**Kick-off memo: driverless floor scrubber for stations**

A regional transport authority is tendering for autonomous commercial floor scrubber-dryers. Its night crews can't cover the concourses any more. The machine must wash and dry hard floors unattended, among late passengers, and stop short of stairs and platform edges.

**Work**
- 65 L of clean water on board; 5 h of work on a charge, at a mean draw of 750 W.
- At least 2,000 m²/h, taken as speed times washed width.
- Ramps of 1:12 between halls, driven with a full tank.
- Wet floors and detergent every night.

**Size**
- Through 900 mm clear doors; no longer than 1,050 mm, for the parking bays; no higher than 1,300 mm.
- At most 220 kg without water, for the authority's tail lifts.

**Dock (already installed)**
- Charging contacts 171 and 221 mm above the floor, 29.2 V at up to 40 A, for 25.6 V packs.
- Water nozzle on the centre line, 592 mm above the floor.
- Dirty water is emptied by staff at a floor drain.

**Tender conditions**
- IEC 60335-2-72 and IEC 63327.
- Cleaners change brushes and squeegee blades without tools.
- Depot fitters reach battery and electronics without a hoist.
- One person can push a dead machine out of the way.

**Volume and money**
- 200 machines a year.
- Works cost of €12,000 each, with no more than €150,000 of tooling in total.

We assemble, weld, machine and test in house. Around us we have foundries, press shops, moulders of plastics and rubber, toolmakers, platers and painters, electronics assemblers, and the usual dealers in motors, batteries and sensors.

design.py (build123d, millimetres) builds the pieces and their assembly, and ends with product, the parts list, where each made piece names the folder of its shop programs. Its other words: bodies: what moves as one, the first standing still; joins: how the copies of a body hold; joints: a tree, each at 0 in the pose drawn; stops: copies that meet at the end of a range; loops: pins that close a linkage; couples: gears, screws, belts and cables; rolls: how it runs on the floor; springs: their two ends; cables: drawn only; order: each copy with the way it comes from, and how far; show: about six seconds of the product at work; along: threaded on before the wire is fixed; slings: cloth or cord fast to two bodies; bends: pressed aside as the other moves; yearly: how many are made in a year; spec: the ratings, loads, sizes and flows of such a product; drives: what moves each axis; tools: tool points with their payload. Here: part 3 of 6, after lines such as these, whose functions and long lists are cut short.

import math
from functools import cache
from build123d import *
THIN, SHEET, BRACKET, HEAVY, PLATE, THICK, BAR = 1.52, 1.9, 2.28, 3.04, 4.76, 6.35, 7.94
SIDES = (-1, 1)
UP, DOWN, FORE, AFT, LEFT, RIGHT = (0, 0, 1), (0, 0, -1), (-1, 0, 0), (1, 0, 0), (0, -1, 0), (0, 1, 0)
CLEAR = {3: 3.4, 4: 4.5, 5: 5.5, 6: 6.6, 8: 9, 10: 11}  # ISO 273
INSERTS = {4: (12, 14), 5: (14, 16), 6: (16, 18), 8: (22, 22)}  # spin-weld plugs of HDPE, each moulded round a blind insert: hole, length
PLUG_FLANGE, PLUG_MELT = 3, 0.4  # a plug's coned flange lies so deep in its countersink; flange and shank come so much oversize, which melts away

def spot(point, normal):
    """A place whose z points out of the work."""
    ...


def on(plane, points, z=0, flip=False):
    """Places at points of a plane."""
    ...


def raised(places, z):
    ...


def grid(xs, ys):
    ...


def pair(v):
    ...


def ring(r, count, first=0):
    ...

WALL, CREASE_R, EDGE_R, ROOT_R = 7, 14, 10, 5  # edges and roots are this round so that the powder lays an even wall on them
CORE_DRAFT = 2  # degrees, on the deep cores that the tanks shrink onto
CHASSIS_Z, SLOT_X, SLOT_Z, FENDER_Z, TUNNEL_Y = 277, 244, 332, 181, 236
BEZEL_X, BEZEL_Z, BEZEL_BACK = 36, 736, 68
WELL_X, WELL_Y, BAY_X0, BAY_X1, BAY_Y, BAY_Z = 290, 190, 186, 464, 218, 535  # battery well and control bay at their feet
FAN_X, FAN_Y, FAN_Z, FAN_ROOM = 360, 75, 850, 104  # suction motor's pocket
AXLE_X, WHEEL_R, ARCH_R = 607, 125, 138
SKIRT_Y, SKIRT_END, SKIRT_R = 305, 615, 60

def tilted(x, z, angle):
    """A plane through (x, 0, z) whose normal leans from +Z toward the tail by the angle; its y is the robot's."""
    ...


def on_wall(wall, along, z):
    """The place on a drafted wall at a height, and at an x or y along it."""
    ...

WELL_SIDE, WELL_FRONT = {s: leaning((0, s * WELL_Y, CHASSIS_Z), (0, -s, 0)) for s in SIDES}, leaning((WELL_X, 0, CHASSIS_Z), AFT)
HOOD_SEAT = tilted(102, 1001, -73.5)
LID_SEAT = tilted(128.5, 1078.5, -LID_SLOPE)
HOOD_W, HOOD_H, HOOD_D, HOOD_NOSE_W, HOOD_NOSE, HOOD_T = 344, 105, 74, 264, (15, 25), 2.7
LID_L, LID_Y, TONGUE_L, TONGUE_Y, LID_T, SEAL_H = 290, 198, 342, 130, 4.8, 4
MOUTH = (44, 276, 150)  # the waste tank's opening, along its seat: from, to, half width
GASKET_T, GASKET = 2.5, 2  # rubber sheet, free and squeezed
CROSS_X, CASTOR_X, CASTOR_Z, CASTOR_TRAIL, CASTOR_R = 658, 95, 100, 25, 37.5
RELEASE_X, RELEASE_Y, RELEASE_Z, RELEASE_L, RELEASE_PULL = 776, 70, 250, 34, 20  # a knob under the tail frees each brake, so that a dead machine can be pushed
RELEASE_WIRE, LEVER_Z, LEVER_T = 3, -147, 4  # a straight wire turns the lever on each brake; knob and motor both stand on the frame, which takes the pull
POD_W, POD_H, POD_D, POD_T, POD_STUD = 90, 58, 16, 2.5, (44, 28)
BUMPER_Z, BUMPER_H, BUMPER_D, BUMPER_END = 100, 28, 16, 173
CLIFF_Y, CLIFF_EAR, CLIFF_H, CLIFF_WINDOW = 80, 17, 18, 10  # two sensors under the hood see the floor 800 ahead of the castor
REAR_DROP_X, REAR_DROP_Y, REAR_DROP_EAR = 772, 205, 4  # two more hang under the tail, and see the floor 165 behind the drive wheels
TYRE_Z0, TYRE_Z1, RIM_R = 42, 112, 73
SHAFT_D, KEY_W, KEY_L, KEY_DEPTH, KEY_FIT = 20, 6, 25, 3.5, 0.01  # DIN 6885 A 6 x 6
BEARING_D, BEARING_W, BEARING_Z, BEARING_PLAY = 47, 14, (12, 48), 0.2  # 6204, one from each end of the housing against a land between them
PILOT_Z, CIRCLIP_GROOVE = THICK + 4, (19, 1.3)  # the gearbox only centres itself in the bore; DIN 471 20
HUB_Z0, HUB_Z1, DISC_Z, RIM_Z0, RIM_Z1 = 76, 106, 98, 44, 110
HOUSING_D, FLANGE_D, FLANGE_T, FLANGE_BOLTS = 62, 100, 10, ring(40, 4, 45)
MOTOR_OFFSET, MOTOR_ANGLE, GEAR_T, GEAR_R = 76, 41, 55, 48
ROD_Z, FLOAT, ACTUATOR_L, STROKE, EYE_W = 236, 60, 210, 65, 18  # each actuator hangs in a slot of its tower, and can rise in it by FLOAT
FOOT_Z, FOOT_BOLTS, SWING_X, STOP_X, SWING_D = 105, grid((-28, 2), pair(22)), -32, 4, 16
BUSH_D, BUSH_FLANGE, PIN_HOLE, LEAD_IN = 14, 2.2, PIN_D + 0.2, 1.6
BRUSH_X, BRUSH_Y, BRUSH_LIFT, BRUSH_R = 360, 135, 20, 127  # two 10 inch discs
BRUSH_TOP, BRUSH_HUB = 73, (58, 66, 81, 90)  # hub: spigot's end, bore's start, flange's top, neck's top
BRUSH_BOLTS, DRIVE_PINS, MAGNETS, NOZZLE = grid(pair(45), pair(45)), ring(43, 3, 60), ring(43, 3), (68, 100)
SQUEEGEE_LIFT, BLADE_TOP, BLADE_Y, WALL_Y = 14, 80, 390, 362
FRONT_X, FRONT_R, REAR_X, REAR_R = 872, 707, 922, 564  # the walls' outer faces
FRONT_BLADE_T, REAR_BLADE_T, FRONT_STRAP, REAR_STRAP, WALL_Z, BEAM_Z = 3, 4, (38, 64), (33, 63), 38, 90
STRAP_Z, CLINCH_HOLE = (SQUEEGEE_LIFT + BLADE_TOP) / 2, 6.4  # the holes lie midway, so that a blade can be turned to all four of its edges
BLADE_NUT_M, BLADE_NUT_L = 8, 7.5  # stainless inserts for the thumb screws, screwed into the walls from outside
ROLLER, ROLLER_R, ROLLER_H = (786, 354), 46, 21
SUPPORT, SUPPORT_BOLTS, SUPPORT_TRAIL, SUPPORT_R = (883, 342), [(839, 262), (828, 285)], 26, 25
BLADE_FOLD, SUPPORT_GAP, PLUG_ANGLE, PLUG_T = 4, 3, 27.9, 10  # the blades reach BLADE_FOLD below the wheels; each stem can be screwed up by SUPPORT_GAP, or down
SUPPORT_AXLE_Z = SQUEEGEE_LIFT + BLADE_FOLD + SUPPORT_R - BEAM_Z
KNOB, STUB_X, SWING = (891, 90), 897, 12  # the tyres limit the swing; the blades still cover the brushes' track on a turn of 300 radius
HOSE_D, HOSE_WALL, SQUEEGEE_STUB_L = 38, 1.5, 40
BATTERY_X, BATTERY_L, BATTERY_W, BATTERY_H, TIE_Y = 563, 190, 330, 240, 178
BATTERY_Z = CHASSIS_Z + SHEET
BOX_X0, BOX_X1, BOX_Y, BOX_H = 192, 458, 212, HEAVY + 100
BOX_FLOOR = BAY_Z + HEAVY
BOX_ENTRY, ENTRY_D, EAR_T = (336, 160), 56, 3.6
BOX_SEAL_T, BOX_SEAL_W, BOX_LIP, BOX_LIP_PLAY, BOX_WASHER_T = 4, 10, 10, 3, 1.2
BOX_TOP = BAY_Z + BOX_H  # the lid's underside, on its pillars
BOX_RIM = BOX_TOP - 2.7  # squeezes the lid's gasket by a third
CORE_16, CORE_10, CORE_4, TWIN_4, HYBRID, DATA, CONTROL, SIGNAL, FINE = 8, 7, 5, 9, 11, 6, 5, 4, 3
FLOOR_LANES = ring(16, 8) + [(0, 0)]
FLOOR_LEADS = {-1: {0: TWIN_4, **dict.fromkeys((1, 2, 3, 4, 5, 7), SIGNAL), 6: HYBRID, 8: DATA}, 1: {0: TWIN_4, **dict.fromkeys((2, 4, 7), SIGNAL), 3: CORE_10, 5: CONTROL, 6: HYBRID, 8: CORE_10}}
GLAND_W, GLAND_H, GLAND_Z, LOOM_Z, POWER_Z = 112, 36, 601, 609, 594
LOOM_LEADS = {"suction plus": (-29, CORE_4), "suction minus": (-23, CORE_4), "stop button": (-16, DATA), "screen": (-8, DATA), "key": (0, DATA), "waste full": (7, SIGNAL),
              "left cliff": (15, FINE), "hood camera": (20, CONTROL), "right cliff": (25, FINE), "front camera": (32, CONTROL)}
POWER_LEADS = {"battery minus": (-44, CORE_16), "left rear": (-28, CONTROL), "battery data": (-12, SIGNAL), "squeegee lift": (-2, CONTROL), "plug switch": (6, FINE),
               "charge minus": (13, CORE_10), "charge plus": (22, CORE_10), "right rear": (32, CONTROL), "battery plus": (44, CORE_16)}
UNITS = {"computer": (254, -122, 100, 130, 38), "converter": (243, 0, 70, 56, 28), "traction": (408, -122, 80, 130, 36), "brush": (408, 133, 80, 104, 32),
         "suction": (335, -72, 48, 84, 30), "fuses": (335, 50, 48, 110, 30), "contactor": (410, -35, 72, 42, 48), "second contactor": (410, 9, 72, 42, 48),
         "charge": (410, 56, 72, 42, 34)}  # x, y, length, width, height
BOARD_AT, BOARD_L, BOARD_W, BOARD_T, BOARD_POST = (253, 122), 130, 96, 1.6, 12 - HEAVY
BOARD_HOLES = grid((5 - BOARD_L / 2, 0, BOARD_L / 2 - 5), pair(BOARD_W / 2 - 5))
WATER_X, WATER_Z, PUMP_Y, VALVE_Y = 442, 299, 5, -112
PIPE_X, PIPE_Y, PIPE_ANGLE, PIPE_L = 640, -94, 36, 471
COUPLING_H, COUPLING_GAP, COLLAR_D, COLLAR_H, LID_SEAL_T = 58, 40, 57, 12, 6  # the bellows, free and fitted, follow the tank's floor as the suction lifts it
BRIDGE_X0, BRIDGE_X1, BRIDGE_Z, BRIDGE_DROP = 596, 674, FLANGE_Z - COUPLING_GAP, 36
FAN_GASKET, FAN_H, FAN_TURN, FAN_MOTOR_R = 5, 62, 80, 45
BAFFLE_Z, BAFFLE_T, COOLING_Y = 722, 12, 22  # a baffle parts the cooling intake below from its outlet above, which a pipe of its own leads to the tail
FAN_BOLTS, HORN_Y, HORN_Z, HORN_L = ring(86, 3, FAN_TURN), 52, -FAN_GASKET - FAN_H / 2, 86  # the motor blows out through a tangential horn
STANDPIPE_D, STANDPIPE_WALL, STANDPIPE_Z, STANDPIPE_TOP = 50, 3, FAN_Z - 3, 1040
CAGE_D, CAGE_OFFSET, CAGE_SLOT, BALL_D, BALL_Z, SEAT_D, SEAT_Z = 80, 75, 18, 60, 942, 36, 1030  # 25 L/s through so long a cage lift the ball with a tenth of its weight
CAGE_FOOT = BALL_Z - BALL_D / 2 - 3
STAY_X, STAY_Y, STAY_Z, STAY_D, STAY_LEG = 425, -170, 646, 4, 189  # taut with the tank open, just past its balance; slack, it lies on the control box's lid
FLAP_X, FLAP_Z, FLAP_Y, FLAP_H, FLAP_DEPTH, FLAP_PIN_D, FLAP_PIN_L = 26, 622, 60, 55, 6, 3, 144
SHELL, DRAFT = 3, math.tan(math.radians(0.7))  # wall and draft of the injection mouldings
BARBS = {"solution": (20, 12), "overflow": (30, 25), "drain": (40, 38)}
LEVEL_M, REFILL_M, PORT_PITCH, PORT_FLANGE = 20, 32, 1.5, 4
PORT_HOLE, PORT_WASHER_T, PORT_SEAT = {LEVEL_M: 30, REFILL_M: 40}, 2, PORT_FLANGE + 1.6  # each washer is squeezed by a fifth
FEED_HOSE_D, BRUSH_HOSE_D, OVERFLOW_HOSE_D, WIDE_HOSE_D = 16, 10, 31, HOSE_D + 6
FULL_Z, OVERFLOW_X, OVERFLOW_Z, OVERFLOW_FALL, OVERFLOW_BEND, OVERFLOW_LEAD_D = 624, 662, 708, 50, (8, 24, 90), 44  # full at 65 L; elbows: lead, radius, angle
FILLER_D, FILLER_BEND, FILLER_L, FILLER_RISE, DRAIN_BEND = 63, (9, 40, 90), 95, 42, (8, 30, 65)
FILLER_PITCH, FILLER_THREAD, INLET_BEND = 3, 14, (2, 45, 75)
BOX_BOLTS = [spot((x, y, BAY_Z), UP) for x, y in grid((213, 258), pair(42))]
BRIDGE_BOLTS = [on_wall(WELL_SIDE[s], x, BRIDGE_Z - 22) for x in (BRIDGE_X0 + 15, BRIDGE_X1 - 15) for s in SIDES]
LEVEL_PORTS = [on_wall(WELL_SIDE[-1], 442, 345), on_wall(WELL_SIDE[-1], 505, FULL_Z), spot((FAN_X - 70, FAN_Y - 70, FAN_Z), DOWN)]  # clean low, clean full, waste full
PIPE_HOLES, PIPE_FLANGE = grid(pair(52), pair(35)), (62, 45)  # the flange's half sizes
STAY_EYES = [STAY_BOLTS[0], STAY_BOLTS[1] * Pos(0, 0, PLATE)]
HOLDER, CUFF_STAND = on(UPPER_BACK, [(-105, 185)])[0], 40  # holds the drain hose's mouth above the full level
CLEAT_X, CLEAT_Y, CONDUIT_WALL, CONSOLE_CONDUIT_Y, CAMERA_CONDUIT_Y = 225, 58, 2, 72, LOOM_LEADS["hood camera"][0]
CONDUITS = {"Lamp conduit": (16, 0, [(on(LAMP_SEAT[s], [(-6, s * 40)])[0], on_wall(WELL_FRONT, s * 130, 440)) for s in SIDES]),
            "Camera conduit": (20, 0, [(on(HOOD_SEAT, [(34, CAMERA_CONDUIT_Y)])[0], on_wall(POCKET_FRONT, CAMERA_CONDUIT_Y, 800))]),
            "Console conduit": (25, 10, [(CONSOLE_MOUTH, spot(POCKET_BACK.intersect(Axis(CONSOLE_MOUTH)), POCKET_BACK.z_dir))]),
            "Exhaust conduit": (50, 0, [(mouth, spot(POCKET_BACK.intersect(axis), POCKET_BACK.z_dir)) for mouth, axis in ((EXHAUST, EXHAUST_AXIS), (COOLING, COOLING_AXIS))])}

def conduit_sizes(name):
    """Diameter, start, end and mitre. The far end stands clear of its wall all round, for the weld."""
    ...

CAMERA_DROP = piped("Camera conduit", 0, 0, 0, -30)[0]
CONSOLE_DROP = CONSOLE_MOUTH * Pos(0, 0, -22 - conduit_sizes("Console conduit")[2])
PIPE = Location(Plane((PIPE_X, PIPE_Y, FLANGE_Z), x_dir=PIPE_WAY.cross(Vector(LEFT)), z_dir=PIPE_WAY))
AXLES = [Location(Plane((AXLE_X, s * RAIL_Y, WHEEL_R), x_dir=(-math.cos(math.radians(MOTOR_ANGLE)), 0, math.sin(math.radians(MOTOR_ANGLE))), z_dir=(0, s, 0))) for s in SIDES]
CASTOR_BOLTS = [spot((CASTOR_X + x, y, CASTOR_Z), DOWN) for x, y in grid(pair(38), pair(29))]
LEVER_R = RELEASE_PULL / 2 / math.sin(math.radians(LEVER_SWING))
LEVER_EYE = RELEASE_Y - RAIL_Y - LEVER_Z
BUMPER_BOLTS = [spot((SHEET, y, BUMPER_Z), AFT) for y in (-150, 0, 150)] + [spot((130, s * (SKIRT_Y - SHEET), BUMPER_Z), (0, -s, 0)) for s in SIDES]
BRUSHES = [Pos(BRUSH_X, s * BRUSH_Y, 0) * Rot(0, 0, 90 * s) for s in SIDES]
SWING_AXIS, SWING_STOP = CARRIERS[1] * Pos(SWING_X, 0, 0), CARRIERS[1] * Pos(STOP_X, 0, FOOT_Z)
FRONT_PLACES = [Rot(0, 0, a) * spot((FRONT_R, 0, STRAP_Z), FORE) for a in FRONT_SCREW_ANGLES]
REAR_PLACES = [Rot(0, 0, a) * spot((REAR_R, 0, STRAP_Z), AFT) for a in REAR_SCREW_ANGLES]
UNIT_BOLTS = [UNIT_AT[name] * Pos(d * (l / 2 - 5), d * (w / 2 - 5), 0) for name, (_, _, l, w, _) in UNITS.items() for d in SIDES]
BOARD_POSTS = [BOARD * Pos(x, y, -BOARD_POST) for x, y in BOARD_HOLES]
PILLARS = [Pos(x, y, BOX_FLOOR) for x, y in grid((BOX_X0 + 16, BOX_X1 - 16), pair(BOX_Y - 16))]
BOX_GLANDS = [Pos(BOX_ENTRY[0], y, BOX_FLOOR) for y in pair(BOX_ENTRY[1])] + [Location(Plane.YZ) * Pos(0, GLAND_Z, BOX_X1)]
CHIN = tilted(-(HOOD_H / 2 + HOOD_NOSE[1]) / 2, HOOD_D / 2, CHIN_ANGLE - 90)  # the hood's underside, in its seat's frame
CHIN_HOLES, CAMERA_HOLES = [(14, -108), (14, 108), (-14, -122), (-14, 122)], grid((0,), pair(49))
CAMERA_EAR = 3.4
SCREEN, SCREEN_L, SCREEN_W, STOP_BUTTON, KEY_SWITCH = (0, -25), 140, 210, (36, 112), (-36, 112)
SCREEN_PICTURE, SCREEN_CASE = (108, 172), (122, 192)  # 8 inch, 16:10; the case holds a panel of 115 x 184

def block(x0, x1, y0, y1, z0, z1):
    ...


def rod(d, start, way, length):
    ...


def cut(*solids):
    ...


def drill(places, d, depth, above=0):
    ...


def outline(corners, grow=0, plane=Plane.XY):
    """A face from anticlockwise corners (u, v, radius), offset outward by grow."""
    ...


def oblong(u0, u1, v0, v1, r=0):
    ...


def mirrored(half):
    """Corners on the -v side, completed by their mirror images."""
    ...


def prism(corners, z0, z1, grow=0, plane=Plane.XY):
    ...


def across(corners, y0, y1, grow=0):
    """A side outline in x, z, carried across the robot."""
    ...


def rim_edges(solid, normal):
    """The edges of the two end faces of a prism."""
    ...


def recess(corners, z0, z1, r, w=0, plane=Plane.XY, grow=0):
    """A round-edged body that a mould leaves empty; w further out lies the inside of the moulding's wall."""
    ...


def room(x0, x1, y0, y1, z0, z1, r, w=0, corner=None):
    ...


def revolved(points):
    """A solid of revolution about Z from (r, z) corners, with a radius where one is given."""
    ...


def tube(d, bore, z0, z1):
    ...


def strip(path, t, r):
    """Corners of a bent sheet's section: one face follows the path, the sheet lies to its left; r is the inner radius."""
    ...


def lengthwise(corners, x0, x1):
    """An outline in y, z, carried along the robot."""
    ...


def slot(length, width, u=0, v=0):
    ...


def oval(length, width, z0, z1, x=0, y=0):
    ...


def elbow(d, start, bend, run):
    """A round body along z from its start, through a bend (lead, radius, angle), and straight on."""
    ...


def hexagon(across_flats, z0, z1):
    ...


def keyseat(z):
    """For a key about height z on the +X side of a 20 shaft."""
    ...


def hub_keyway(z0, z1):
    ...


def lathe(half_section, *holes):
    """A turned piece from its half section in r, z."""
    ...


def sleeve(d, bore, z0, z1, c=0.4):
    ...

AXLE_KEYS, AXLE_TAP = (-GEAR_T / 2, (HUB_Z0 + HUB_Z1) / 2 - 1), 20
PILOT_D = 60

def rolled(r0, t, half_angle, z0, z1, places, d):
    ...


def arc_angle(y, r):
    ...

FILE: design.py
def make_front_wall():
    return rolled(FRONT_R, THICK, arc_angle(WALL_Y - 22, FRONT_R), WALL_Z, BEAM_Z - BAR, FRONT_PLACES, BLADE_NUT_M)


def make_rear_wall():
    return rolled(REAR_R - THICK, THICK, arc_angle(WALL_Y - 14, REAR_R), WALL_Z, BEAM_Z - BAR, REAR_PLACES, BLADE_NUT_M)


def make_front_blade():
    with BuildPart() as blade:
        add(rolled(FRONT_R - FRONT_BLADE_T, FRONT_BLADE_T, arc_angle(BLADE_Y, FRONT_R), SQUEEGEE_LIFT, BLADE_TOP, FRONT_PLACES, CLEAR[5]))
        cut(*[block(FRONT_R - 6, FRONT_R + 2, -3, 3, z - 10, z + 10).rotate(Axis.Z, 5 * k + 2.5) for k in range(-5, 5) for z in (SQUEEGEE_LIFT, BLADE_TOP)])  # notches let the water in
    return blade.part


def make_rear_blade():
    return rolled(REAR_R, REAR_BLADE_T, arc_angle(BLADE_Y, REAR_R + REAR_BLADE_T), SQUEEGEE_LIFT, BLADE_TOP, REAR_PLACES, CLEAR[5])


def make_front_strap():
    return rolled(FRONT_R - FRONT_BLADE_T - THIN, THIN, arc_angle(WALL_Y, FRONT_R), *FRONT_STRAP, FRONT_PLACES, CLEAR[5])


def make_rear_strap():
    """Its ends turn out as finger tabs."""
    r, a, flat, tab_l = REAR_R + REAR_BLADE_T + THIN, math.radians(36.5), 9, 28
    corner = Vector(r * math.cos(a) - flat * math.sin(a), r * math.sin(a) + flat * math.cos(a))
    tip = corner + Vector(math.cos(a), math.sin(a)) * tab_l
    with BuildPart() as strap:
        add(prism(strip([(tip.X, -tip.Y), (corner.X, -corner.Y), (r / math.cos(a), 0, r - THIN), (corner.X, corner.Y), (tip.X, tip.Y)], THIN, 2), *REAR_STRAP))
        drill(REAR_PLACES, CLEAR[5], 0, 10)
    return strap.part


def make_end_plug():  # shuts the suction chamber's end, squeezed by a quarter between the walls
    with BuildPart() as plug_:
        extrude(outline(oblong(0, BEAM_Z - BAR - WALL_Z, -6, 6)), amount=PLUG_T)
    return plug_.part


def make_squeegee_stub():
    return lathe(oblong(HOSE_D / 2 - HOSE_WALL, HOSE_D / 2, 0, SQUEEGEE_STUB_L))


def make_wall_roller():
    return lathe([(7.1, 1.5), (ROLLER_R - 12, 1.5), (ROLLER_R, 10, 5), (ROLLER_R, ROLLER_H + 5, 3), (ROLLER_R - 8, ROLLER_H + 5), (ROLLER_R - 14, ROLLER_H - 0.3), (7.1, ROLLER_H - 0.3)])


def make_roller_bush():
    return lathe([(4.25, 0), (10, 0), (10, 1.4), (7, 1.4), (7, ROLLER_H - 0.4), (6.6, ROLLER_H), (4.25, ROLLER_H)])


def make_support_arm():
    points = [SUPPORT_BOLTS[1], SUPPORT_BOLTS[0], SUPPORT]
    with BuildPart() as arm:
        add(Solid.extrude(Face(Wire.make_polygon([(x - SUPPORT[0], y - SUPPORT[1]) for x, y in points]).offset_2d(10)), (0, 0, BAR)))
        drill([Pos(x - SUPPORT[0], y - SUPPORT[1], 0) for x, y in SUPPORT_BOLTS], CLEAR[6], 0, BAR)
        drill([Location()], 8, 0, BAR)
    return arm.part


SWING_BUSH_D, STOP_D, STOP_L, SWING_LOW, SWING_WASHER_T = 22, 16, 14, BEAM_Z - 3.2, 8


def make_swing_plate():
    x, y, stub = KNOB[0] - SWING_AXIS.position.X, KNOB[1], STUB_X - SWING_AXIS.position.X
    with BuildPart() as plate:
        add(prism(mirrored([(-34, -38, 30), (110, -58, 60), (x - 22, -y - 22, 15), (x + 20, -y - 22, 6), (x + 20, -y - 4.5, 2), (x - 4.5, -y - 4.5, 4.5), (x - 4.5, 4.5 - y, 4.5), (x + 20, 4.5 - y, 2),
                            (x + 20, -28, 4), (stub - 28, -28, 27)]), BEAM_Z, BEAM_Z + BAR))
        drill([Pos(0, 0, BEAM_Z)], SWING_BUSH_D, 0, BAR)
        with BuildSketch(Plane.XY.offset(BEAM_Z)):
            with BuildLine(mode=Mode.PRIVATE) as track:
                CenterArc((0, 0), STOP_X - SWING_X, -SWING + 0.4, 2 * SWING - 0.8)
            SlotArc(track.edge(), STOP_D + 0.5)
        extrude(amount=BAR, mode=Mode.SUBTRACT)
    return plate.part


def make_swing_bush():
    b, r = SWING_D / 2 + 0.1, SWING_BUSH_D / 2 + 0.04
    return lathe([(b, BEAM_Z + 0.3), (r - 0.5, BEAM_Z + 0.3), (r, BEAM_Z + 0.8), (r, BEAM_Z + BAR), (25, BEAM_Z + BAR), (25, FOOT_Z - 0.1), (b, FOOT_Z - 0.1)])


def make_thrust_washer():
    return lathe(oblong((SWING_D + 0.3) / 2, 25, SWING_LOW, BEAM_Z - 0.1))


def make_swing_washer():
    return lathe(sleeve(50, 10.5, SWING_LOW - SWING_WASHER_T, SWING_LOW))


def make_stop_sleeve():
    return lathe(sleeve(STOP_D, 8.5, -STOP_L, 0))


SWING_THREAD, SWING_RELIEF = 22, (7.8, 3)


def make_swing_pin():
    r, top, end = SWING_D / 2 + 0.025, FOOT_Z + THICK, SWING_LOW - SWING_THREAD
    root, flank = SWING_RELIEF[0] / 2, SWING_LOW - SWING_RELIEF[1]
    return lathe([(0, end), (4, end), (5, end + 1), (5, flank), (root, flank), (root, SWING_LOW), (r - 0.5, SWING_LOW), (r, SWING_LOW + 0.5), (r, top), (11.5, top), (11.5, top + 3.5), (11, top + 4), (0, top + 4)])


# ---- Suction path
PIPE_SLANT = 1 / math.cos(math.radians(PIPE_ANGLE))
PIPE_RUN = math.tan(math.radians(PIPE_ANGLE))


def mitred_tube(length):
    with BuildPart() as pipe:
        add(tube(HOSE_D, HOSE_D - 2 * HOSE_WALL, -30, length))
        split(bisect_by=Plane(PIPE.inverse() * Pos(PIPE.position)))
    return pipe.part


def make_inlet_pipe():
    return mitred_tube(PIPE_L)


STUB_L = 75


def make_bridge_stub():
    return mitred_tube(STUB_L)


def pipe_plate(t, play):
    """A flat piece that the slanting pipe passes."""
    with BuildPart() as plate:
        extrude(outline(oblong(*pair(PIPE_FLANGE[0]), *pair(PIPE_FLANGE[1]), 8)), amount=t)
        cut(oval((HOSE_D + play) * PIPE_SLANT + t * PIPE_RUN, HOSE_D + play, 0, t, -t * PIPE_RUN / 2))
        drill(on(Plane.XY, PIPE_HOLES), CLEAR[5], 0, t)
    return plate.part


def make_pipe_flange():
    return pipe_plate(HEAVY, 0.3)


def make_flange_gasket():
    return pipe_plate(GASKET_T, 6)


def make_bridge_collar():
    return lathe(oblong(COLLAR_D / 2 - HOSE_WALL, COLLAR_D / 2, 0, COLLAR_H))


BRIDGE_PORT = Pos(PIPE_X, PIPE_Y, BRIDGE_Z - HEAVY)


def make_hose_bridge():
    corners = [on_wall(WELL_SIDE[s], 0, BRIDGE_Z - drop).position for s, drop in ((1, BRIDGE_DROP), (1, 0), (-1, 0), (-1, BRIDGE_DROP))]
    with BuildPart() as bridge:
        add(lengthwise(strip([(p.Y, p.Z) for p in corners], HEAVY, HEAVY), BRIDGE_X0, BRIDGE_X1))
        cut(oval((HOSE_D - 2 * HOSE_WALL) * PIPE_SLANT, HOSE_D - 2 * HOSE_WALL, 0, HEAVY).moved(BRIDGE_PORT))
        drill(BRIDGE_BOLTS, CLEAR[5], 0, HEAVY)
    return bridge.part


BASKET_T, BASKET = 0.91, (52, 165, MOUTH[2] - 4, -130, (-8, -70))  # in the lid seat's frame: from, to, half width, floor, rims; the inlet shoots over the low one at the high one

def make_debris_basket():
    u0, u1, y, floor, brim = BASKET
    with BuildPart() as basket:
        add(lengthwise(strip([(-y - 26, 0), (-y, 0), (-y, floor), (y, floor), (y, 0), (y + 26, 0)], BASKET_T, 1), u0 + 3, u1 - 3))
        add(across(strip([(u0, brim[0]), (u0, floor), (u1, floor), (u1, brim[1])], BASKET_T, 1), *pair(y - 3)))
        cut(*[prism(slot(38, 4, (u0 + u1) / 2 + u, v), floor, floor + 1) for u, v in grid(pair(24), range(-130, 131, 13))])
    return basket.part


def make_standpipe():
    return lathe(oblong(STANDPIPE_D / 2 - STANDPIPE_WALL, STANDPIPE_D / 2, STANDPIPE_Z, STANDPIPE_TOP))


def conduit(name):
    d, start, length, mitre = conduit_sizes(name)
    with BuildPart() as pipe:
        add(tube(d, d - 2 * CONDUIT_WALL, start - d, length))
        split(bisect_by=tilted(0, start, mitre))
    return pipe.part


def make_lamp_conduit():
    return conduit("Lamp conduit")


def make_camera_conduit():
    return conduit("Camera conduit")


def make_console_conduit():
    return conduit("Console conduit")


def make_exhaust_conduit():
    return conduit("Exhaust conduit")


def make_cable_cleat():
    """Bridges the duct under the upper tank; the loom is tied to it, and its slack loop starts here."""
    with BuildPart() as cleat:
        extrude(outline(oblong(-12, 12, *pair(CLEAT_Y + 10), 6)), amount=THIN)
        drill(on(Plane.XY, grid((0,), pair(CLEAT_Y))), CLEAR[5], 0, THIN)
        cut(*[prism(slot(8, 3, 0, y), 0, THIN) for y in (-36, -12, 12, 36)])
    return cleat.part


def make_fan_gasket():
    return lathe(oblong(STANDPIPE_D / 2, 58, -FAN_GASKET - 1, 0))


FAN_SPACER = (12, 2)  # tube: diameter, wall


def make_fan_spacer():
    d, wall = FAN_SPACER
    return lathe(oblong(d / 2 - wall, d / 2, 0, FAN_GASKET + FAN_H))


def make_fan_clamp():
    with BuildPart() as clamp:
        with BuildSketch() as plan:
            Circle(74)
            with PolarLocations(76, 3, FAN_TURN):
                SlotOverall(40, 22)
            Circle(48, mode=Mode.SUBTRACT)
        extrude(amount=-HEAVY)
        drill(on(Plane.XY, FAN_BOLTS), CLEAR[6], HEAVY)
    return clamp.part


def make_fan_baffle():
    """Squeezed between the motor and its pocket. The leads pass it in close holes."""
    grow = (FAN_Z - BAFFLE_Z) * math.tan(math.radians(CORE_DRAFT)) + 0.5
    (plus, d), (minus, _) = LOOM_LEADS["suction plus"], LOOM_LEADS["suction minus"]
    with BuildPart() as baffle:
        extrude(outline(oblong(FAN_X - FAN_ROOM, FAN_X + FAN_ROOM, FAN_Y - FAN_ROOM, FAN_Y + FAN_ROOM, 25), grow), amount=BAFFLE_T)
        cut(post(2 * FAN_MOTOR_R - 2, 0, BAFFLE_T, FAN_X, FAN_Y), post(18, 0, BAFFLE_T, *tuple(CONSOLE_DROP.position)[:2]), post(BAFFLE_T / 2, 0, BAFFLE_T, *tuple(LEVEL_PORTS[2].position)[:2]))
        cut(prism(slot(CONTROL + 1, 15, CAMERA_DROP.X, CAMERA_DROP.Y), 0, BAFFLE_T), prism(oblong(*[FAN_X + x for x in pair(d / 2 + 4)], plus - 20, minus + d / 2 + 0.5, 2), 0, BAFFLE_T))
    return baffle.part


# ---- Control box, welded tight and shut by a lipped lid on a gasket; its blackened walls shed its 60 W at 15 K
GLAND_WINDOW = oblong(*pair(GLAND_W / 2), *pair(GLAND_H / 2), 6)


def make_control_box():
    with BuildPart() as box:
        add(across(strip([(BOX_X0, BOX_RIM), (BOX_X0, BAY_Z), (BOX_X1, BAY_Z), (BOX_X1, BOX_RIM)], HEAVY, HEAVY), *pair(BOX_Y)))
        cut(prism(GLAND_WINDOW, -HEAVY, 0).moved(BOX_GLANDS[2]))
        drill(BOX_GLANDS[:2], ENTRY_D, HEAVY)
        drill(BOX_BOLTS, CLEAR[5], 0, HEAVY)
        drill(UNIT_BOLTS + PILLARS, 4, HEAVY)
        drill(BOARD_POSTS, 4.2, HEAVY)
    return box.part


def make_box_end():
    x0, x1 = BOX_X0 + HEAVY, BOX_X1 - HEAVY
    with BuildPart() as end:
        add(across([(x0, BOX_FLOOR, HEAVY), (x1, BOX_FLOOR, HEAVY), (x1, BOX_RIM), (x0, BOX_RIM)], 0, HEAVY))
    return end.part


def make_box_lid():
    """Its four lips shed drips outside the gasket."""
    out, corner, top, low = BOX_LIP_PLAY + SHEET, 2 * SHEET + 0.5, BOX_TOP + SHEET, BOX_TOP - BOX_LIP
    x0, x1, y = BOX_X0 - out, BOX_X1 + out, BOX_Y + out
    with BuildPart() as lid:
        add(across(strip([(x1, low), (x1, top), (x0, top), (x0, low)], SHEET, SHEET), *pair(y - corner)))
        add(lengthwise(strip([(y, low), (y, top), (-y, top), (-y, low)], SHEET, SHEET), x0 + corner, x1 - corner))
        drill(raised(PILLARS, BOX_H - HEAVY), CLEAR[4], 0, SHEET)
    return lid.part


def make_box_gasket():
    """Drawn at its free thickness."""
    plan = oblong(BOX_X0, BOX_X1, *pair(BOX_Y))
    with BuildPart() as gasket:
        extrude(outline(plan, 0.5), amount=-BOX_SEAL_T)
        extrude(outline([(x, y, BOX_SEAL_W + 2) for x, y, _ in plan], 0.5 - BOX_SEAL_W), amount=-BOX_SEAL_T, mode=Mode.SUBTRACT)
    return gasket.part


def make_control_board():
    with BuildPart() as board:
        extrude(outline(oblong(*pair(BOARD_L / 2), *pair(BOARD_W / 2))), amount=BOARD_T)
        drill(on(Plane.XY, BOARD_HOLES), 3.2, 0, BOARD_T)
    return board.part


# ---- Standard parts
def socket(d, top, depth):
    return hexagon({3: 2.5, 4: 3, 5: 4, 6: 5, 8: 6}[d], top - depth, top)


def shank(d, length):
    return [(0, -length), (d / 2 - 0.1 * d, -length), (d / 2, 0.1 * d - length), (d / 2, 0)]


@cache
def cap_screw(d, length):
    r = {3: 5.5, 4: 7, 5: 8.5, 6: 10, 8: 13}[d] / 2
    return lathe([*shank(d, length), (r, 0), (r, 0.9 * d), (r - 0.1 * d, d), (0, d)], socket(d, d, 0.55 * d))


@cache
def button_screw(d, length):
    r, h = {4: 7.6, 5: 9.5, 6: 10.5, 8: 14}[d] / 2, 0.55 * d
    return lathe([*shank(d, length), (r, 0), (r, 0.15 * h), (0.62 * r, h, 0.9 * h), (0, h)], hexagon({4: 2.5, 5: 3, 6: 4, 8: 5}[d], 0.4 * h, h + 1))


@cache
def thumb_screw(d, length):
    """DIN 653"""
    r, h = 2 * d, 0.8 * d
    return lathe([*shank(d, length), (r - 0.4, 0), (r, 0.4), (r, h - 0.4), (r - 0.4, h), (0, h)])


def make_end_screw():
    """ISO 10642 M8 x 20"""
    return lathe([*shank(8, 20)[:3], (4, -4.96), (8.96, 0), (0, 0)], hexagon(5, -3, 0))


@cache
def nut(d):
    flats, h = {4: (7, 3.2), 8: (13, 6.8), 10: (16, 8.4)}[d]
    with BuildPart() as piece:
        add(hexagon(flats, 0, h))
        drill([Location()], d, 0, h)
    return piece.part


@cache
def lock_nut(d):
    """ISO 10511, with a nylon ring."""
    flats, h, top = {4: (7, 3.2, 5), 8: (13, 6.8, 9.2), 10: (16, 8.4, 11.4)}[d]
    return solid_of(nut(d), revolved([(d / 2, h), (0.47 * flats, h), (0.4 * flats, top), (d / 2, top)]))


def stud(length):
    """A flush-head clinch stud M4."""
    return lathe([(0, 0), (2, 0), (2, length - 0.5), (1.5, length), (0, length)])


def clinch_nut(m):
    shank_d, d = {4: (5.4, 7.9), 5: (CLINCH_HOLE, 8.7)}[m]
    return lathe([(m / 2, -0.9), (shank_d / 2, -0.9), (shank_d / 2, 0), (d / 2, 0), (d / 2, 2), (m / 2, 2)])


@cache
def insert(m):
    """Drawn as welded. Driven by its four pockets, it is spun into its countersink until it is flush: flange and shank fuse with the wall, and no water meets the metal."""
    d, length = INSERTS[m]
    r = d / 2 + 0.02
    return lathe([(0, -length), (d / 2 - 1, -length), (r, 1 - length), (r, -PLUG_FLANGE), (r + PLUG_FLANGE, 0), (m / 2, 0), (m / 2, 3 - length), (0, 3 - length)],
                 *[post(2.5, -2, 0, x, y) for x, y in ring(d / 2 - 0.5, 4)])


def make_blade_nut():
    r = BLADE_NUT_M / 2
    return lathe([(2.5, -BLADE_NUT_L), (r - 0.6, -BLADE_NUT_L), (r, 0.6 - BLADE_NUT_L), (r, 0), (2.5, 0)])


def make_clip():
    return lathe(oblong(4, 8, 0, 1), block(0, 9, -3.5, 3.5, 0, 1))


def make_circlip():
    return lathe(oblong(CIRCLIP_GROOVE[0] / 2, 12.2, -1.2, 0), block(0, 13, -1, 1, -1.2, 0))


def spring_pin(d, length):
    return lathe(oblong(0.3 * d, d / 2 + 0.04, *pair(length / 2)))


def make_key():
    with BuildPart() as key:
        add(keyseat(0))
    return key.part


def solid_of(*solids, less=()):
    """A bought unit's outside."""
    with BuildPart() as unit:
        add(list(solids))
        if less:
            cut(*less)
    return unit.part


def post(d, z0, z1, x=0, y=0):
    return rod(d, (x, y, z0), UP, z1 - z0)


def barb(d, z0, z1):
    return revolved([(0, z0), (d / 2, z0), (d / 2, z1 - 7), (d / 2 + 0.7, z1 - 7), (d / 2 - 0.6, z1), (0, z1)])


def laid(solid, point, way):
    return solid.moved(spot(point, way))


def make_gearmotor():
    """Hollow-shaft gearbox, brushless motor, spring brake with a groove for its release lever, encoder."""
    m = MOTOR_OFFSET
    return solid_of(recess(slot(m + 2 * GEAR_R, 2 * GEAR_R, m / 2), -GEAR_T, 0, 2), tube(BEARING_D - 0.05, 39, -1, PILOT_Z),
                    prism(oblong(m - 42, m + 42, -42, 42, 16), -70, -50), post(86, -132, -60, m), prism(oblong(m - 42, m + 42, -42, 42, 16), -142, -130),
                    post(78, -172, -140, m), post(50, -188, -170, m), rod(14, (m, 0, -110), AFT, 54),
                    less=[post(32.2, -GEAR_T, 0), tube(80, 72, LEVER_Z - 0.1, LEVER_Z + LEVER_T + 0.1).moved(Pos(m, 0, 0)), *[post(8, -16, 0, x, y) for x, y in FLANGE_BOLTS]])


def make_brake_lever():
    """Turned about the motor's axis, its ball ramps lift the brake's plate; the brake's springs turn it back."""
    return solid_of(tube(86, 72.2, 0, LEVER_T), prism(slot(LEVER_R - 31, 14, (LEVER_R + 45) / 2), 0, LEVER_T), post(8, 1, LEVER_EYE + 6, LEVER_R))


def make_gear_output():
    return solid_of(tube(32, SHAFT_D + 0.02, 1 - GEAR_T, -1), less=[hub_keyway(-GEAR_T, 0)])


def make_brake_release():
    return solid_of(post(10, -RELEASE_L, 0), hexagon(14, 0, 4), less=[post(6.2, -RELEASE_PULL - 10, -4), post(4.2, -5, 4), post(RELEASE_WIRE + 0.4, -RELEASE_L, -5)])


def make_release_knob():
    """Pulled, and locked by a quarter turn, which isn't drawn"""
    return solid_of(post(6, -RELEASE_PULL - 10, -RELEASE_PULL - 4), post(4, -RELEASE_PULL - 5, 14), post(12, 10, 24), laid(post(12, -22, 22), (0, 0, 26), RIGHT))


def make_tyre():
    """Its bore is 2.5% under the rim's size; it is bonded on as well."""
    bore = 0.975 * RIM_R
    return lathe([(bore, TYRE_Z0 + 3), (RIM_R + 8, TYRE_Z0, 10), (WHEEL_R, TYRE_Z0, 15), (WHEEL_R, TYRE_Z1, 15), (RIM_R + 8, TYRE_Z1, 10), (bore, TYRE_Z1 - 3)])


def castor_fork(top, crown_r, trail, axle_z, half, t, pin_d):
    leg = Face(Wire.make_polygon([(-crown_r + 9, top - 9), (trail, axle_z), (crown_r - 9, top - 9)]).offset_2d(9)).moved(Location(Plane.XZ))
    return [post(2 * crown_r, top - 4, top), *[Solid.extrude(leg.moved(Pos(0, s * half, 0)), (0, s * t, 0)) for s in SIDES], rod(pin_d, (trail, -half - t - 2, axle_z), RIGHT, 2 * (half + t + 2))]


def make_castor_plate():
    return solid_of(prism(oblong(*pair(49), *pair(40), 8), CASTOR_Z - 4, CASTOR_Z), post(58, 86, CASTOR_Z - 3),
                    less=[post(16.2, 86, 96), *[post(9, 90, CASTOR_Z, p.position.X - CASTOR_X, p.position.Y) for p in CASTOR_BOLTS]])


def make_castor_fork():
    return solid_of(*castor_fork(85.9, 30, CASTOR_TRAIL, CASTOR_R, 19, 3.5, 10), post(16, 84, 95))


def small_wheel(r, half, bore):
    return lathe([(bore / 2, -half - 0.8), (0.3 * r, -half - 0.8), (0.4 * r, 2 - half), (0.6 * r, 2 - half), (0.65 * r, -half), (r, -half, 0.55 * half), (r, half, 0.55 * half), (0.65 * r, half), (0.6 * r, half - 2), (0.4 * r, half - 2), (0.3 * r, half + 0.8), (bore / 2, half + 0.8)])


def make_castor_wheel():
    return small_wheel(CASTOR_R, 18, 10.1)


def make_support_stem():
    return solid_of(post(8, -8, 25 - SUPPORT_GAP), hexagon(13, -8, -SUPPORT_GAP), post(26, -15, -8), less=[post(8.2, -15, -11)])


def make_support_fork():
    return solid_of(*castor_fork(-15.1, 15, SUPPORT_TRAIL, SUPPORT_AXLE_Z, 10, 2, 8), post(8, -16, -11.5))


def make_support_wheel():
    return small_wheel(SUPPORT_R, 9, 8.1)


def eye():
    return across(oblong(-11, 11, -16, 11, 0)[:2] + [(11, 11, 11), (-11, 11, 11)], -EYE_W / 2, EYE_W / 2)


def make_actuator():
    return solid_of(eye(), recess(slot(83, 38, 22.5), -44, -14, 3), post(30, -170, -40), post(36, -122, -40, 44),
                    less=[post(20.2, -170, -48), rod(BUSH_D, (0, -20, 0), RIGHT, 40)])


def make_actuator_rod():
    return solid_of(eye().rotate(Axis.Y, 180), post(20, 14, 135), less=[rod(BUSH_D, (0, -20, 0), RIGHT, 40)])


def make_brush_motor():
    z = FOOT_Z
    return solid_of(prism(oblong(*pair(55), *pair(55), 9), z, z + 10), post(PILOT_D - 0.1, z - 5, z),
                    revolved([(0, z + 5), (50, z + 5), (50, z + 75, 5), (45, z + 78), (45, z + 175), (47, z + 175), (47, z + 195, 8), (0, z + 195)]), post(16, z + 190, z + 203, -20),
                    less=[post(25.2, z - 5, z + 60), *[post(9, z, z + 10, x, y) for x, y in BRUSH_BOLTS]])


BRUSH_KEY_Z = 79.5


def make_brush_shaft():
    return solid_of(post(SHAFT_D, BRUSH_HUB[1] + 0.5, BRUSH_HUB[3]), post(25, BRUSH_HUB[3], FOOT_Z + 59), less=[keyseat(BRUSH_KEY_Z), post(8, BRUSH_HUB[1], BRUSH_HUB[1] + 20)])


def make_disc_brush():
    """The outer tufts flare until the two brushes meet; the deck's weight splays them further, so that the tracks overlap."""
    back, d = BRUSH_TOP - 18, 21
    tuft = lambda root, tip: Solid.make_loft([Wire.make_circle(size * d, Plane((r, 0, z))) for size, r, z in ((0.5, tip, BRUSH_LIFT), (0.36, root, back + 1))])
    tufts = [tuft(root, tip).rotate(Axis.Z, 360 * k / n) for root, tip, n in ((BRUSH_R - 9, BRUSH_Y - d / 2 - 0.1, 32), (97, 100, 24)) for k in range(n)]
    return solid_of(revolved([(30.2, back), (BRUSH_R, back), (BRUSH_R, BRUSH_TOP), (90, BRUSH_TOP), (84, back + 8), (68, back + 8), (60, BRUSH_TOP), (30.2, BRUSH_TOP)]), *tufts,
                    less=[*[post(8.6, back + 4, BRUSH_TOP, x, y) for x, y in DRIVE_PINS], *[post(10, back, BRUSH_TOP, x, y) for x, y in ring(76, 8)]])


def make_nozzle():
    return solid_of(post(10, -10, 0), hexagon(14, 0, 5), barb(8, 5, 24), less=[post(5, -10, 24)])


def make_knob():
    return solid_of(post(20, 0, 14), recess(oblong(-23, 23, -23, 23, 23), 12, 28, 4), less=[post(8, 0, 17), *[post(16, 10, 30, x, y) for x, y in ring(27, 6)]])


def make_battery():
    return solid_of(room(*pair(BATTERY_L / 2), *pair(BATTERY_W / 2), 0, BATTERY_H, 3, corner=10), *[post(22, BATTERY_H - 1, BATTERY_H + 10, -55, y) for y in pair(110)], less=[post(8, BATTERY_H - 2, BATTERY_H + 10, -55, 110)])


def make_terminal_fuse():
    """Its boot reaches down over the post."""
    return solid_of(post(8, -10, 0), room(-14, 14, -14, 14, 0, 24, 2), tube(26, 22.1, -9.8, 2.5))


def make_terminal_boot():
    return lathe([(10.7, -10), (13.5, -10), (13.5, 6, 3), (4.2, 6), (4.2, 0.5), (10.7, 0.5)])


def make_charge_socket():
    """Its contacts lie deep in the housing, under a cap; a plug that is pushed in opens its switch."""
    return solid_of(prism(slot(76, 30), 0, 4), room(-19.5, 19.5, -9.5, 9.5, -36, 2, 0.5), room(-22, 22, -12, 12, 2, 14, 2), less=[post(CLEAR[5], 0, 4, x) for x in pair(30)])


def box_unit(name):
    """A potted or finned unit on a base with two ears; its sockets are on top."""
    _, _, l, w, h = UNITS[name]
    fins = [block(*pair(l / 2), y - 1.5, y + 1.5, 3, h - 8) for y in range(-int(w / 2) + 18, int(w / 2) - 14, 9)] if name in ("computer", "traction", "brush", "suction") else []
    return solid_of(prism(oblong(*pair(l / 2), *pair(w / 2), 3), 0, EAR_T), room(*pair(l / 2 - 10), *pair(w / 2 - 2), 2, h - 5, 1), block(*pair(l / 2 - 14), *pair(w / 2 - 8), h - 6, h), *fins,
                    less=[post(CLEAR[4], 0, EAR_T, d * (l / 2 - 5), d * (w / 2 - 5)) for d in SIDES])


def make_lid_pillar():
    top = BOX_H - HEAVY
    return solid_of(hexagon(8, 0, top), less=[post(4, 0, 12), post(4, top - 12, top)])


def grommet(hole, bore, wall, lip):
    return lathe([(bore / 2, -wall), (hole / 2 + 0.5, -wall), (hole / 2 + 0.5, 0), (hole / 2 + lip, 0), (hole / 2 + lip, 2.4), (bore / 2, 2.4)])


def floor_gland(side):
    """A rubber plate that grips each lead in its own hole."""
    r = ENTRY_D / 2
    return lathe([(0, 0.1 - HEAVY), (r + 0.5, 0.1 - HEAVY), (r + 0.5, 0), (r + 3, 0), (r + 3, 3), (0, 3)],
                 *[post(d, -HEAVY, 3, FLOOR_LANES[lane][0], side * FLOOR_LANES[lane][1]) for lane, d in FLOOR_LEADS[side].items()])


def make_rear_gland():
    holes = [post(d, -HEAVY, 3, y, z - GLAND_Z) for leads, z in ((LOOM_LEADS, LOOM_Z), (POWER_LEADS, POWER_Z)) for y, d in leads.values()]
    return solid_of(prism(GLAND_WINDOW, 0.1 - HEAVY, 1, 0.5), prism(GLAND_WINDOW, 0, 3, 5), less=holes)


def conduit_seal(name, lanes):
    """Its two ribs seal in the bore."""
    r = CONDUITS[name][0] / 2 - CONDUIT_WALL
    ribs = [p for z in (3, 9) for p in ((r - 0.2, z - 2), (r + 0.8, z - 0.8), (r + 0.8, z + 0.8), (r - 0.2, z + 2))]
    return lathe([(0, 0), (r - 0.2, 0), *ribs, (r - 0.2, 12), (0, 12)], *[post(LOOM_LEADS[lead][1], 0, 12, x, y) for lead, (x, y) in lanes.items()])


def make_cooling_louvre():
    """It grips the pipe with sprung ribs of its own"""
    r = CONDUITS["Exhaust conduit"][0] / 2 - CONDUIT_WALL
    slats = [across([(x - 3, 2), (x - 2, 2), (x + 3, 8), (x + 2, 8)], *pair(math.sqrt((r + 1) ** 2 - x * x))) for x in range(-16, 17, 8)]
    return solid_of(lathe([(r - 1.5, -12), (r - 0.5, -12), (r + 0.03, -10), (r + 0.03, 0), (r + 7, 0), (r + 7, 3), (r + 4, 8), (r - 1.5, 8)]), *slats)


def make_outlet_barb():
    hole, hose = BARBS["solution"]
    return solid_of(post(hole, -WALL, 0), post(hole + 8, 0, 3), barb(hose, 3, 12 + hose), less=[post(hose - 4, -WALL, 40)])


def tank_elbow(hole, d, bend, run):
    """Its spigot ends flush with the inside of the wall."""
    return solid_of(post(hole, -WALL, 0), post(hole + 8, 0, 3), *elbow(d, 1, bend, run), less=elbow(d - (4 if d < FILLER_D else 8), -WALL, bend, run))


def make_overflow_elbow():
    return tank_elbow(*BARBS["overflow"], OVERFLOW_BEND, 30)


def make_drain_elbow():
    return tank_elbow(*BARBS["drain"], DRAIN_BEND, 40)


def make_filler_neck():
    return tank_elbow(FILLER_D, FILLER_D, FILLER_BEND, FILLER_L)


def make_filler_cap():
    r = FILLER_D / 2
    return lathe([(0, 0), (r, 0), (r, -FILLER_THREAD), (r + 4.5, -FILLER_THREAD), (r + 4.5, 5, 3), (0, 5)], *[post(6, -FILLER_THREAD, 5, x, y) for x, y in ring(r + 6.3, 12)])


def port_socket(m):
    r = PORT_HOLE[m] / 2
    return lathe([(m / 2, -WALL), (r, -WALL), (r, 0), (r + 3.5, 0), (r + 3.5, PORT_FLANGE), (m / 2, PORT_FLANGE)])


def port_washer(m):
    """Drawn at its free thickness."""
    return lathe(oblong(m / 2 + 0.1, m / 2 + 5, PORT_FLANGE, PORT_FLANGE + PORT_WASHER_T))


def make_drain_plug():
    r = REFILL_M / 2
    return lathe([(0, -PORT_SEAT - WALL), (r, -PORT_SEAT - WALL), (r, 0), (r + 5, 0), (r + 5, 3), (0, 3)], hexagon(12, -5, 3))


def hose_cuff(d, spigot):
    """The soft end of a hose, with the clamp that squeezes it onto its spigot."""
    return solid_of(tube(d, spigot - 0.2, 0, 14), hose_clamp(d).moved(Pos(0, 0, 2)))


def hose_clamp(d, wall=2):
    """A stepless band with one ear, pinched until it squeezes the hose's wall by a fifth."""
    return solid_of(tube(d + 0.4, d - 0.4 * wall, 1, 8), block(d / 2 - 0.1, d / 2 + 2.6, -3, 3, 1, 8))


def make_suction_cuff():
    """Its worm clamp has a wing, so that the hose comes off without a tool."""
    r = WIDE_HOSE_D / 2
    return solid_of(tube(WIDE_HOSE_D, HOSE_D - 0.2, 0, 20), tube(WIDE_HOSE_D + 1.2, WIDE_HOSE_D - 1, 5, 14), rod(8, (r + 3.5, -9, 9.5), RIGHT, 28), block(r + 2.5, r + 4.5, 17, 30, 1, 18))


def make_refill_valve():
    return lathe([(0, -30), (14, -30), (REFILL_M / 2, -24), (REFILL_M / 2, 0), (21, 0), (21, 4), (13, 4), (8, -8), (0, -8)])


def make_level_switch():
    """For a side wall: the float hangs on a level pivot under the reed's arm, and swings up against it. It is screwed in until the arm is on top."""
    body = lathe([(0, -15), (8, -15), (LEVEL_M / 2, -13), (LEVEL_M / 2, 0), (15, 0), (15, 4), (5, 4), (5, 10), (0, 10)])
    float_ = post(17, -55, -25).cut(block(-9, 9, -9, -3, -55, -25))
    return solid_of(body, block(-3, 3, -8, -4, -48, -14), *[block(s * 2, s * 4, -1, 5, -23, -14) for s in SIDES], block(-1.7, 1.7, -1, 5, -26, -17), rod(2.5, (-4, 2, -20), AFT, 8), float_)


def make_waste_switch():
    """Upright: the float slides on its stem."""
    return lathe([(0, -55), (8.5, -55), (8.5, -28), (4, -28), (4, -15), (LEVEL_M / 2, -13), (LEVEL_M / 2, 0), (15, 0), (15, 4), (5, 4), (5, 10), (0, 10)])


def make_drain_clip():
    """Its jaws spring over the hose's cuff."""
    r = WIDE_HOSE_D / 2 + 3
    return solid_of(prism(slot(66, 22), 0, 4), block(-9, 9, -10, 10, 3, CUFF_STAND - r), laid(post(2 * r + 7, -9, 9), (0, 0, CUFF_STAND), AFT),
                    less=[laid(post(2 * r, -9, 9), (0, 0, CUFF_STAND), AFT), block(-9, 9, 4 - r, r - 4, CUFF_STAND, 2 * CUFF_STAND), *[post(CLEAR[5], 0, 4, x) for x in pair(24)]])


def make_drain_cuff():
    """The hose's end, with the cap that shuts it: it is taken from the clip, lowered to a drain, and only then opened."""
    r = WIDE_HOSE_D / 2
    return lathe([(r + 0.1, -25), (r + 3, -25), (r + 3, 9), (r + 6, 9), (r + 6, 13), (r + 3, 13), (r + 3, 45), (r + 7, 45), (r + 7, 64, 4), (0, 64), (0, 58), (r - 3, 58), (r - 3, 0), (r + 0.1, 0)])


def make_exhaust_muffler():
    """Foam-lined; its spigot takes the hose inside the conduit, and its slots blow aft."""
    return solid_of(prism(slot(94, 20), 0, 4), revolved([(0, 0), (32, 0), (32, 44, 5), (0, 44)]), post(HOSE_D, -30, 1),
                    less=[post(HOSE_D - 4, -30, 4), post(52, 3, 40), *[block(x - 3.5, x + 3.5, -y, y, 39, 44) for x, y in ((-15, 17), (-5, 23), (5, 23), (15, 17))], *[post(CLEAR[5], 0, 4, x) for x in pair(39)]])


def make_coupling_bellows():
    """Drawn as fitted, squeezed from COUPLING_H; suction draws its lip against the flange as well."""
    r, top = COLLAR_D / 2 - 0.7, COUPLING_GAP + 0.5
    folds = [(r + 8, COLLAR_H + 7), (r, COLLAR_H + 13), (r + 8, COLLAR_H + 19), (r + 1, COLLAR_H + 24), (r + 9, top)]
    return lathe([(r, 0), (r + 3, 0), (r + 3, COLLAR_H + 1), *[(u + 4.5, z) for u, z in folds], *folds[::-1], (r, COLLAR_H + 2)])


def make_inlet_elbow():
    """Clamped on the inlet pipe; it turns the water down into the basket, away from the fan's intake."""
    return solid_of(*elbow(WIDE_HOSE_D, -25, INLET_BEND, 4), hose_clamp(WIDE_HOSE_D).moved(Pos(0, 0, -20) * Rot(0, 0, 180)), less=[post(HOSE_D - 0.4, -25, 0), *elbow(HOSE_D - 2 * HOSE_WALL, -1, INLET_BEND, 4)])


def water_unit(reach, *body, less=()):
    return solid_of(prism(oblong(-19, 19, *pair(reach + 6), 4), 0, 3), *body, less=[*less, *[post(CLEAR[4], 0, 3, d * 13, d * reach) for d in SIDES]])


def spigot(y0, y1, d=12):
    return laid(barb(d, 0, abs(y1 - y0)), (0, y0, WATER_Z - CHASSIS_Z), (0, y1 - y0, 0))


def water_bore(y0, y1):
    return rod(7, (0, y0, WATER_Z - CHASSIS_Z), RIGHT, y1 - y0)


def make_strainer():
    return water_unit(26, post(36, 2, 40), revolved([(0, 38), (20, 38), (20, 50), (17, 50), (16, 92, 6), (0, 92)]), spigot(0, 36), spigot(0, -36), less=[water_bore(-40, 40)])


def make_pump():
    return water_unit(52, room(-20, 20, -40, 40, 2, 44, 4), post(38, 40, 110), spigot(30, 58), spigot(-30, -58), less=[water_bore(-60, 60)])


def make_water_valve():
    return water_unit(32, room(-16, 16, -22, 22, 2, 36, 2), room(-15, 15, -16, 16, 34, 70, 3), spigot(10, 44), *[laid(barb(8, 0, 24), (0, y, 1), DOWN) for y in pair(12)],
                      less=[water_bore(-14, 50), *[post(5, -25, 22, 0, y) for y in pair(12)]])


def make_suction_motor():
    """The working air leaves by the horn; the motor's own fan draws dry air in at its foot, and blows it out above the baffle. A lug round one spacer clocks it."""
    z, horn = -FAN_GASKET, lambda d, start: rod(d, (start, HORN_Y, HORN_Z), AFT, HORN_L - start)
    return solid_of(revolved([(0, z), (0, z - 155), (38, z - 155, 5), (38, z - 130), (FAN_MOTOR_R, z - 125), (FAN_MOTOR_R, z - FAN_H), (72, z - FAN_H, 3), (72, z, 6)]), horn(HOSE_D, 0),
                    block(70, 97, -11, 11, z - FAN_H + 4, z - FAN_H + 7).moved(Rot(0, 0, FAN_TURN + 120)),
                    less=[post(FAN_SPACER[0] + 0.6, z - FAN_H, z, *FAN_BOLTS[1]), post(44, z - 5, z), post(136, z - 56, z - 4), post(12.2, z - 146, z - 55), horn(HOSE_D - 4, 25),
                          *[post(18, z - 155, z - 72, x, y) for x, y in ring(23, 6)], *[block(20, 50, -7, 7, z - 94, z - 72).rotate(Axis.Z, 60 * k) for k in range(6)]])


def make_impeller():
    z = -FAN_GASKET
    vanes = [block(20, 62, -0.8, 0.8, z - 50, z - 10).rotate(Axis.Z, 45 * k) for k in range(8)]
    return solid_of(post(12, z - 145, z - 20), post(126, z - 52, z - 49), post(126, z - 31, z - 29), *vanes)


def make_float_cage():
    """Pushes on the standpipe; eight ribs guide the ball up to the seat beside it."""
    y, top, floor = -CAGE_OFFSET, STANDPIPE_TOP, BALL_Z - BALL_D / 2
    return solid_of(recess(slot(62, 62 + CAGE_OFFSET, 0, y / 2), top - 15, top + 32, 5), post(CAGE_D, CAGE_FOOT, SEAT_Z + 3, 0, y),
                    less=[post(STANDPIPE_D - 0.08, top - 15, top), post(42, top, top + 8), prism(slot(46, 46 + CAGE_OFFSET, 0, y / 2), top + 3, top + 28), post(SEAT_D, SEAT_Z - 2, top + 8, 0, y), post(BALL_D + 1, floor, SEAT_Z, 0, y),
                          *[block(*pair(CAGE_D), *pair(CAGE_SLOT / 2), floor, top - 20).rotate(Axis.Z, 45 * k).moved(Pos(0, y, 0)) for k in range(4)]])


def make_float_filter():
    """A sleeve over the cage's slots, which keeps spray and lint from the fan."""
    return lathe(oblong(CAGE_D / 2 - 1, CAGE_D / 2 + 5, CAGE_FOOT, STANDPIPE_TOP - 16))

def make_float_ball():
    return solid_of(Solid.make_sphere(BALL_D / 2))


def make_tank_stay():
    """Coated wire rope with two eyes, lying slack on the control box's lid."""
    (low, high), r = [place.position for place in STAY_EYES], STAY_D / 2
    y, z, eye_, x0, x1 = 2 - BOX_Y, BOX_TOP + SHEET + r + 0.1, STAY_X - 6.5, STAY_X - 22, STAY_X - STAY_LEG
    rope = [rod(STAY_D, (x1, v, z), AFT, x0 + 4 - x1) for v in (y, STAY_Y)] + [Solid.revolve(Face(Wire.make_circle(r, Plane((x1, y, z), z_dir=AFT))), 180, Axis((x1, (y + STAY_Y) / 2, z), DOWN))]
    ferrules = [block(x0, eye_, low.Y + 0.3, y + 3, z - 2.05, z + 3), across([(STAY_X - 12, high.Z), (x0, z + 3), (x0, z - 2.05), (x0 + 6, z - 2.05), (eye_, high.Z - 6), (eye_, high.Z)], STAY_Y - 3, STAY_Y + 3)]
    return solid_of(*rope, *ferrules, *[tube(16, CLEAR[6], 0, 2).moved(place) for place in STAY_EYES])


def make_lidar():
    return solid_of(prism(oblong(*pair(32), *pair(32), 6), 0, 5), revolved([(0, 4), (29, 4), (29, 18), (26, 20), (24, 50, 5), (0, 50)]), rod(10, (20, 0, 12), AFT, 18), less=[post(CLEAR[4], 0, 5, x, y) for x, y in grid(pair(26), pair(26))])


def make_ultrasonic():
    z = POD_D + POD_T
    return solid_of(prism(slot(58, 28), z, z + 11), *[post(18, POD_D - 4, z + 1, x) for x in pair(14)], less=[post(14, POD_D - 4, POD_D - 3, x) for x in pair(14)])


def make_drop_sensor():
    return solid_of(prism(slot(62, 14), 0, 3), block(-20, 20, -10, 10, 0, 15), less=[post(CLEAR[4], 0, 3, x) for x in pair(26)])


def floor_switch(window_z, ear):
    return solid_of(prism(slot(12, 2 * CLIFF_EAR + 10), 0, ear), prism(oblong(-9, 9, -11, 11, 2), 0, CLIFF_H),
                    less=[post(CLIFF_WINDOW - 2, window_z, window_z + 1), *[post(CLEAR[4], 0, ear, 0, y) for y in pair(CLIFF_EAR)]])


def make_cliff_sensor():
    return floor_switch(0, CAMERA_EAR)


def make_rear_drop_sensor():
    return floor_switch(CLIFF_H - 1, REAR_DROP_EAR)


def make_bumper():
    plan = prism(strip([(BUMPER_END, -SKIRT_Y), (0, -SKIRT_Y), (0, SKIRT_Y), (BUMPER_END, SKIRT_Y)], BUMPER_D, SKIRT_R), BUMPER_Z - BUMPER_H / 2, BUMPER_Z + BUMPER_H / 2)
    outer = [e for e in rim_edges(plan, UP) if e.center().X < -BUMPER_D + 1 or abs(e.center().Y) > SKIRT_Y + BUMPER_D - 1 or e.geom_type == GeomType.CIRCLE and e.radius > SKIRT_R + 1]
    return solid_of(plan.fillet(11, outer), less=[rod(4, (0, 0, -SHEET), DOWN, 8).moved(place) for place in BUMPER_BOLTS])


def make_hood_camera():
    return solid_of(prism(oblong(-11, 11, -42, 42, 4), 0, 22), prism(slot(14, 110), 0, CAMERA_EAR), less=[post(CLEAR[4], 0, 5, *p) for p in CAMERA_HOLES] + [post(11, 0, 1, 0, y) for y in (-25, 0, 25)])


def make_bezel_camera():
    return solid_of(lengthwise(oblong(-42, 42, -14, 14, 2), BEZEL_X + 3, BEZEL_BACK), lengthwise(slot(77, 25), BEZEL_X + 0.5, BEZEL_X + 4), less=[rod(12, (BEZEL_X, y, 0), AFT, 1.5) for y in (-24, 0, 24)])


def make_lamp():
    return solid_of(block(-11, 1, -28, 46, 0, 1.5), block(-11, 1, -62, -20, 0, 1.5), *[block(-7.5, -2.5, y, y + 5, 1, 3) for y in range(-56, 41, 16)])


def make_screen():
    face = lambda sizes, r=0: oblong(*pair(sizes[0] / 2), *pair(sizes[1] / 2), r)
    return solid_of(prism(face((SCREEN_L, SCREEN_W), 6), 0, 2.5), prism(face(SCREEN_CASE, 5), -12, 0), less=[prism(face(SCREEN_PICTURE), 2.2, 3)])


def make_stop_button():
    return lathe([(0, -40), (11, -40), (11, 0), (15, 0), (15, 6), (9, 6), (9, 12), (20, 12), (20, 22, 7), (0, 24)])


def make_key_switch():
    return lathe([(0, -36), (11, -36), (11, 0), (14.5, 0), (14, 7), (0, 7)], block(-4, 4, -1, 1, 0, 7))


SPRING_TIPS = [(14, 7.6, -SHELL - 0.3), (-22, -7.6, -SHELL - 0.3)]


def make_flap_spring():
    """In the port's face frame: a coil on the flap's pin, one leg on the frame and one on the flap. It is fitted wound up by a quarter turn."""
    root = -FLAP_DEPTH - 2.3
    return solid_of(laid(tube(5.6, 4, -8, 8), (0, 0, -FLAP_DEPTH), RIGHT), *[rod(0.8, (0, y, root), (u, 0, n - root), math.hypot(u, n - root)) for u, y, n in SPRING_TIPS])


# ---- Where the copies stand
WHEELS = [axle * Rot(0, 0, MOTOR_ANGLE) for axle in AXLES]
BEARINGS = [axle * Pos(0, 0, z) for axle in AXLES for z in BEARING_Z]
KEYS = [wheel * Pos(0, 0, z) for wheel in WHEELS for z in AXLE_KEYS] + raised(BRUSHES, BRUSH_KEY_Z)
CAPS = raised(WHEELS, HUB_Z1) + [brush * spot((0, 0, BRUSH_HUB[1]), DOWN) for brush in BRUSHES]
CASTOR, DECK, BATTERY, FAN = Pos(CASTOR_X, 0, 0), Pos(BRUSH_X, 0, 0), Pos(BATTERY_X, 0, BATTERY_Z), Pos(FAN_X, FAN_Y, FAN_Z)
CLAMP_Z = BATTERY_Z + BATTERY_H
HOOD, LID = Location(HOOD_SEAT), Location(LID_SEAT.offset(SEAL_H))
CAMERA = HOOD * Location(CHIN.offset(-HOOD_T - HEAVY)) * Rot(180, 0, 0)
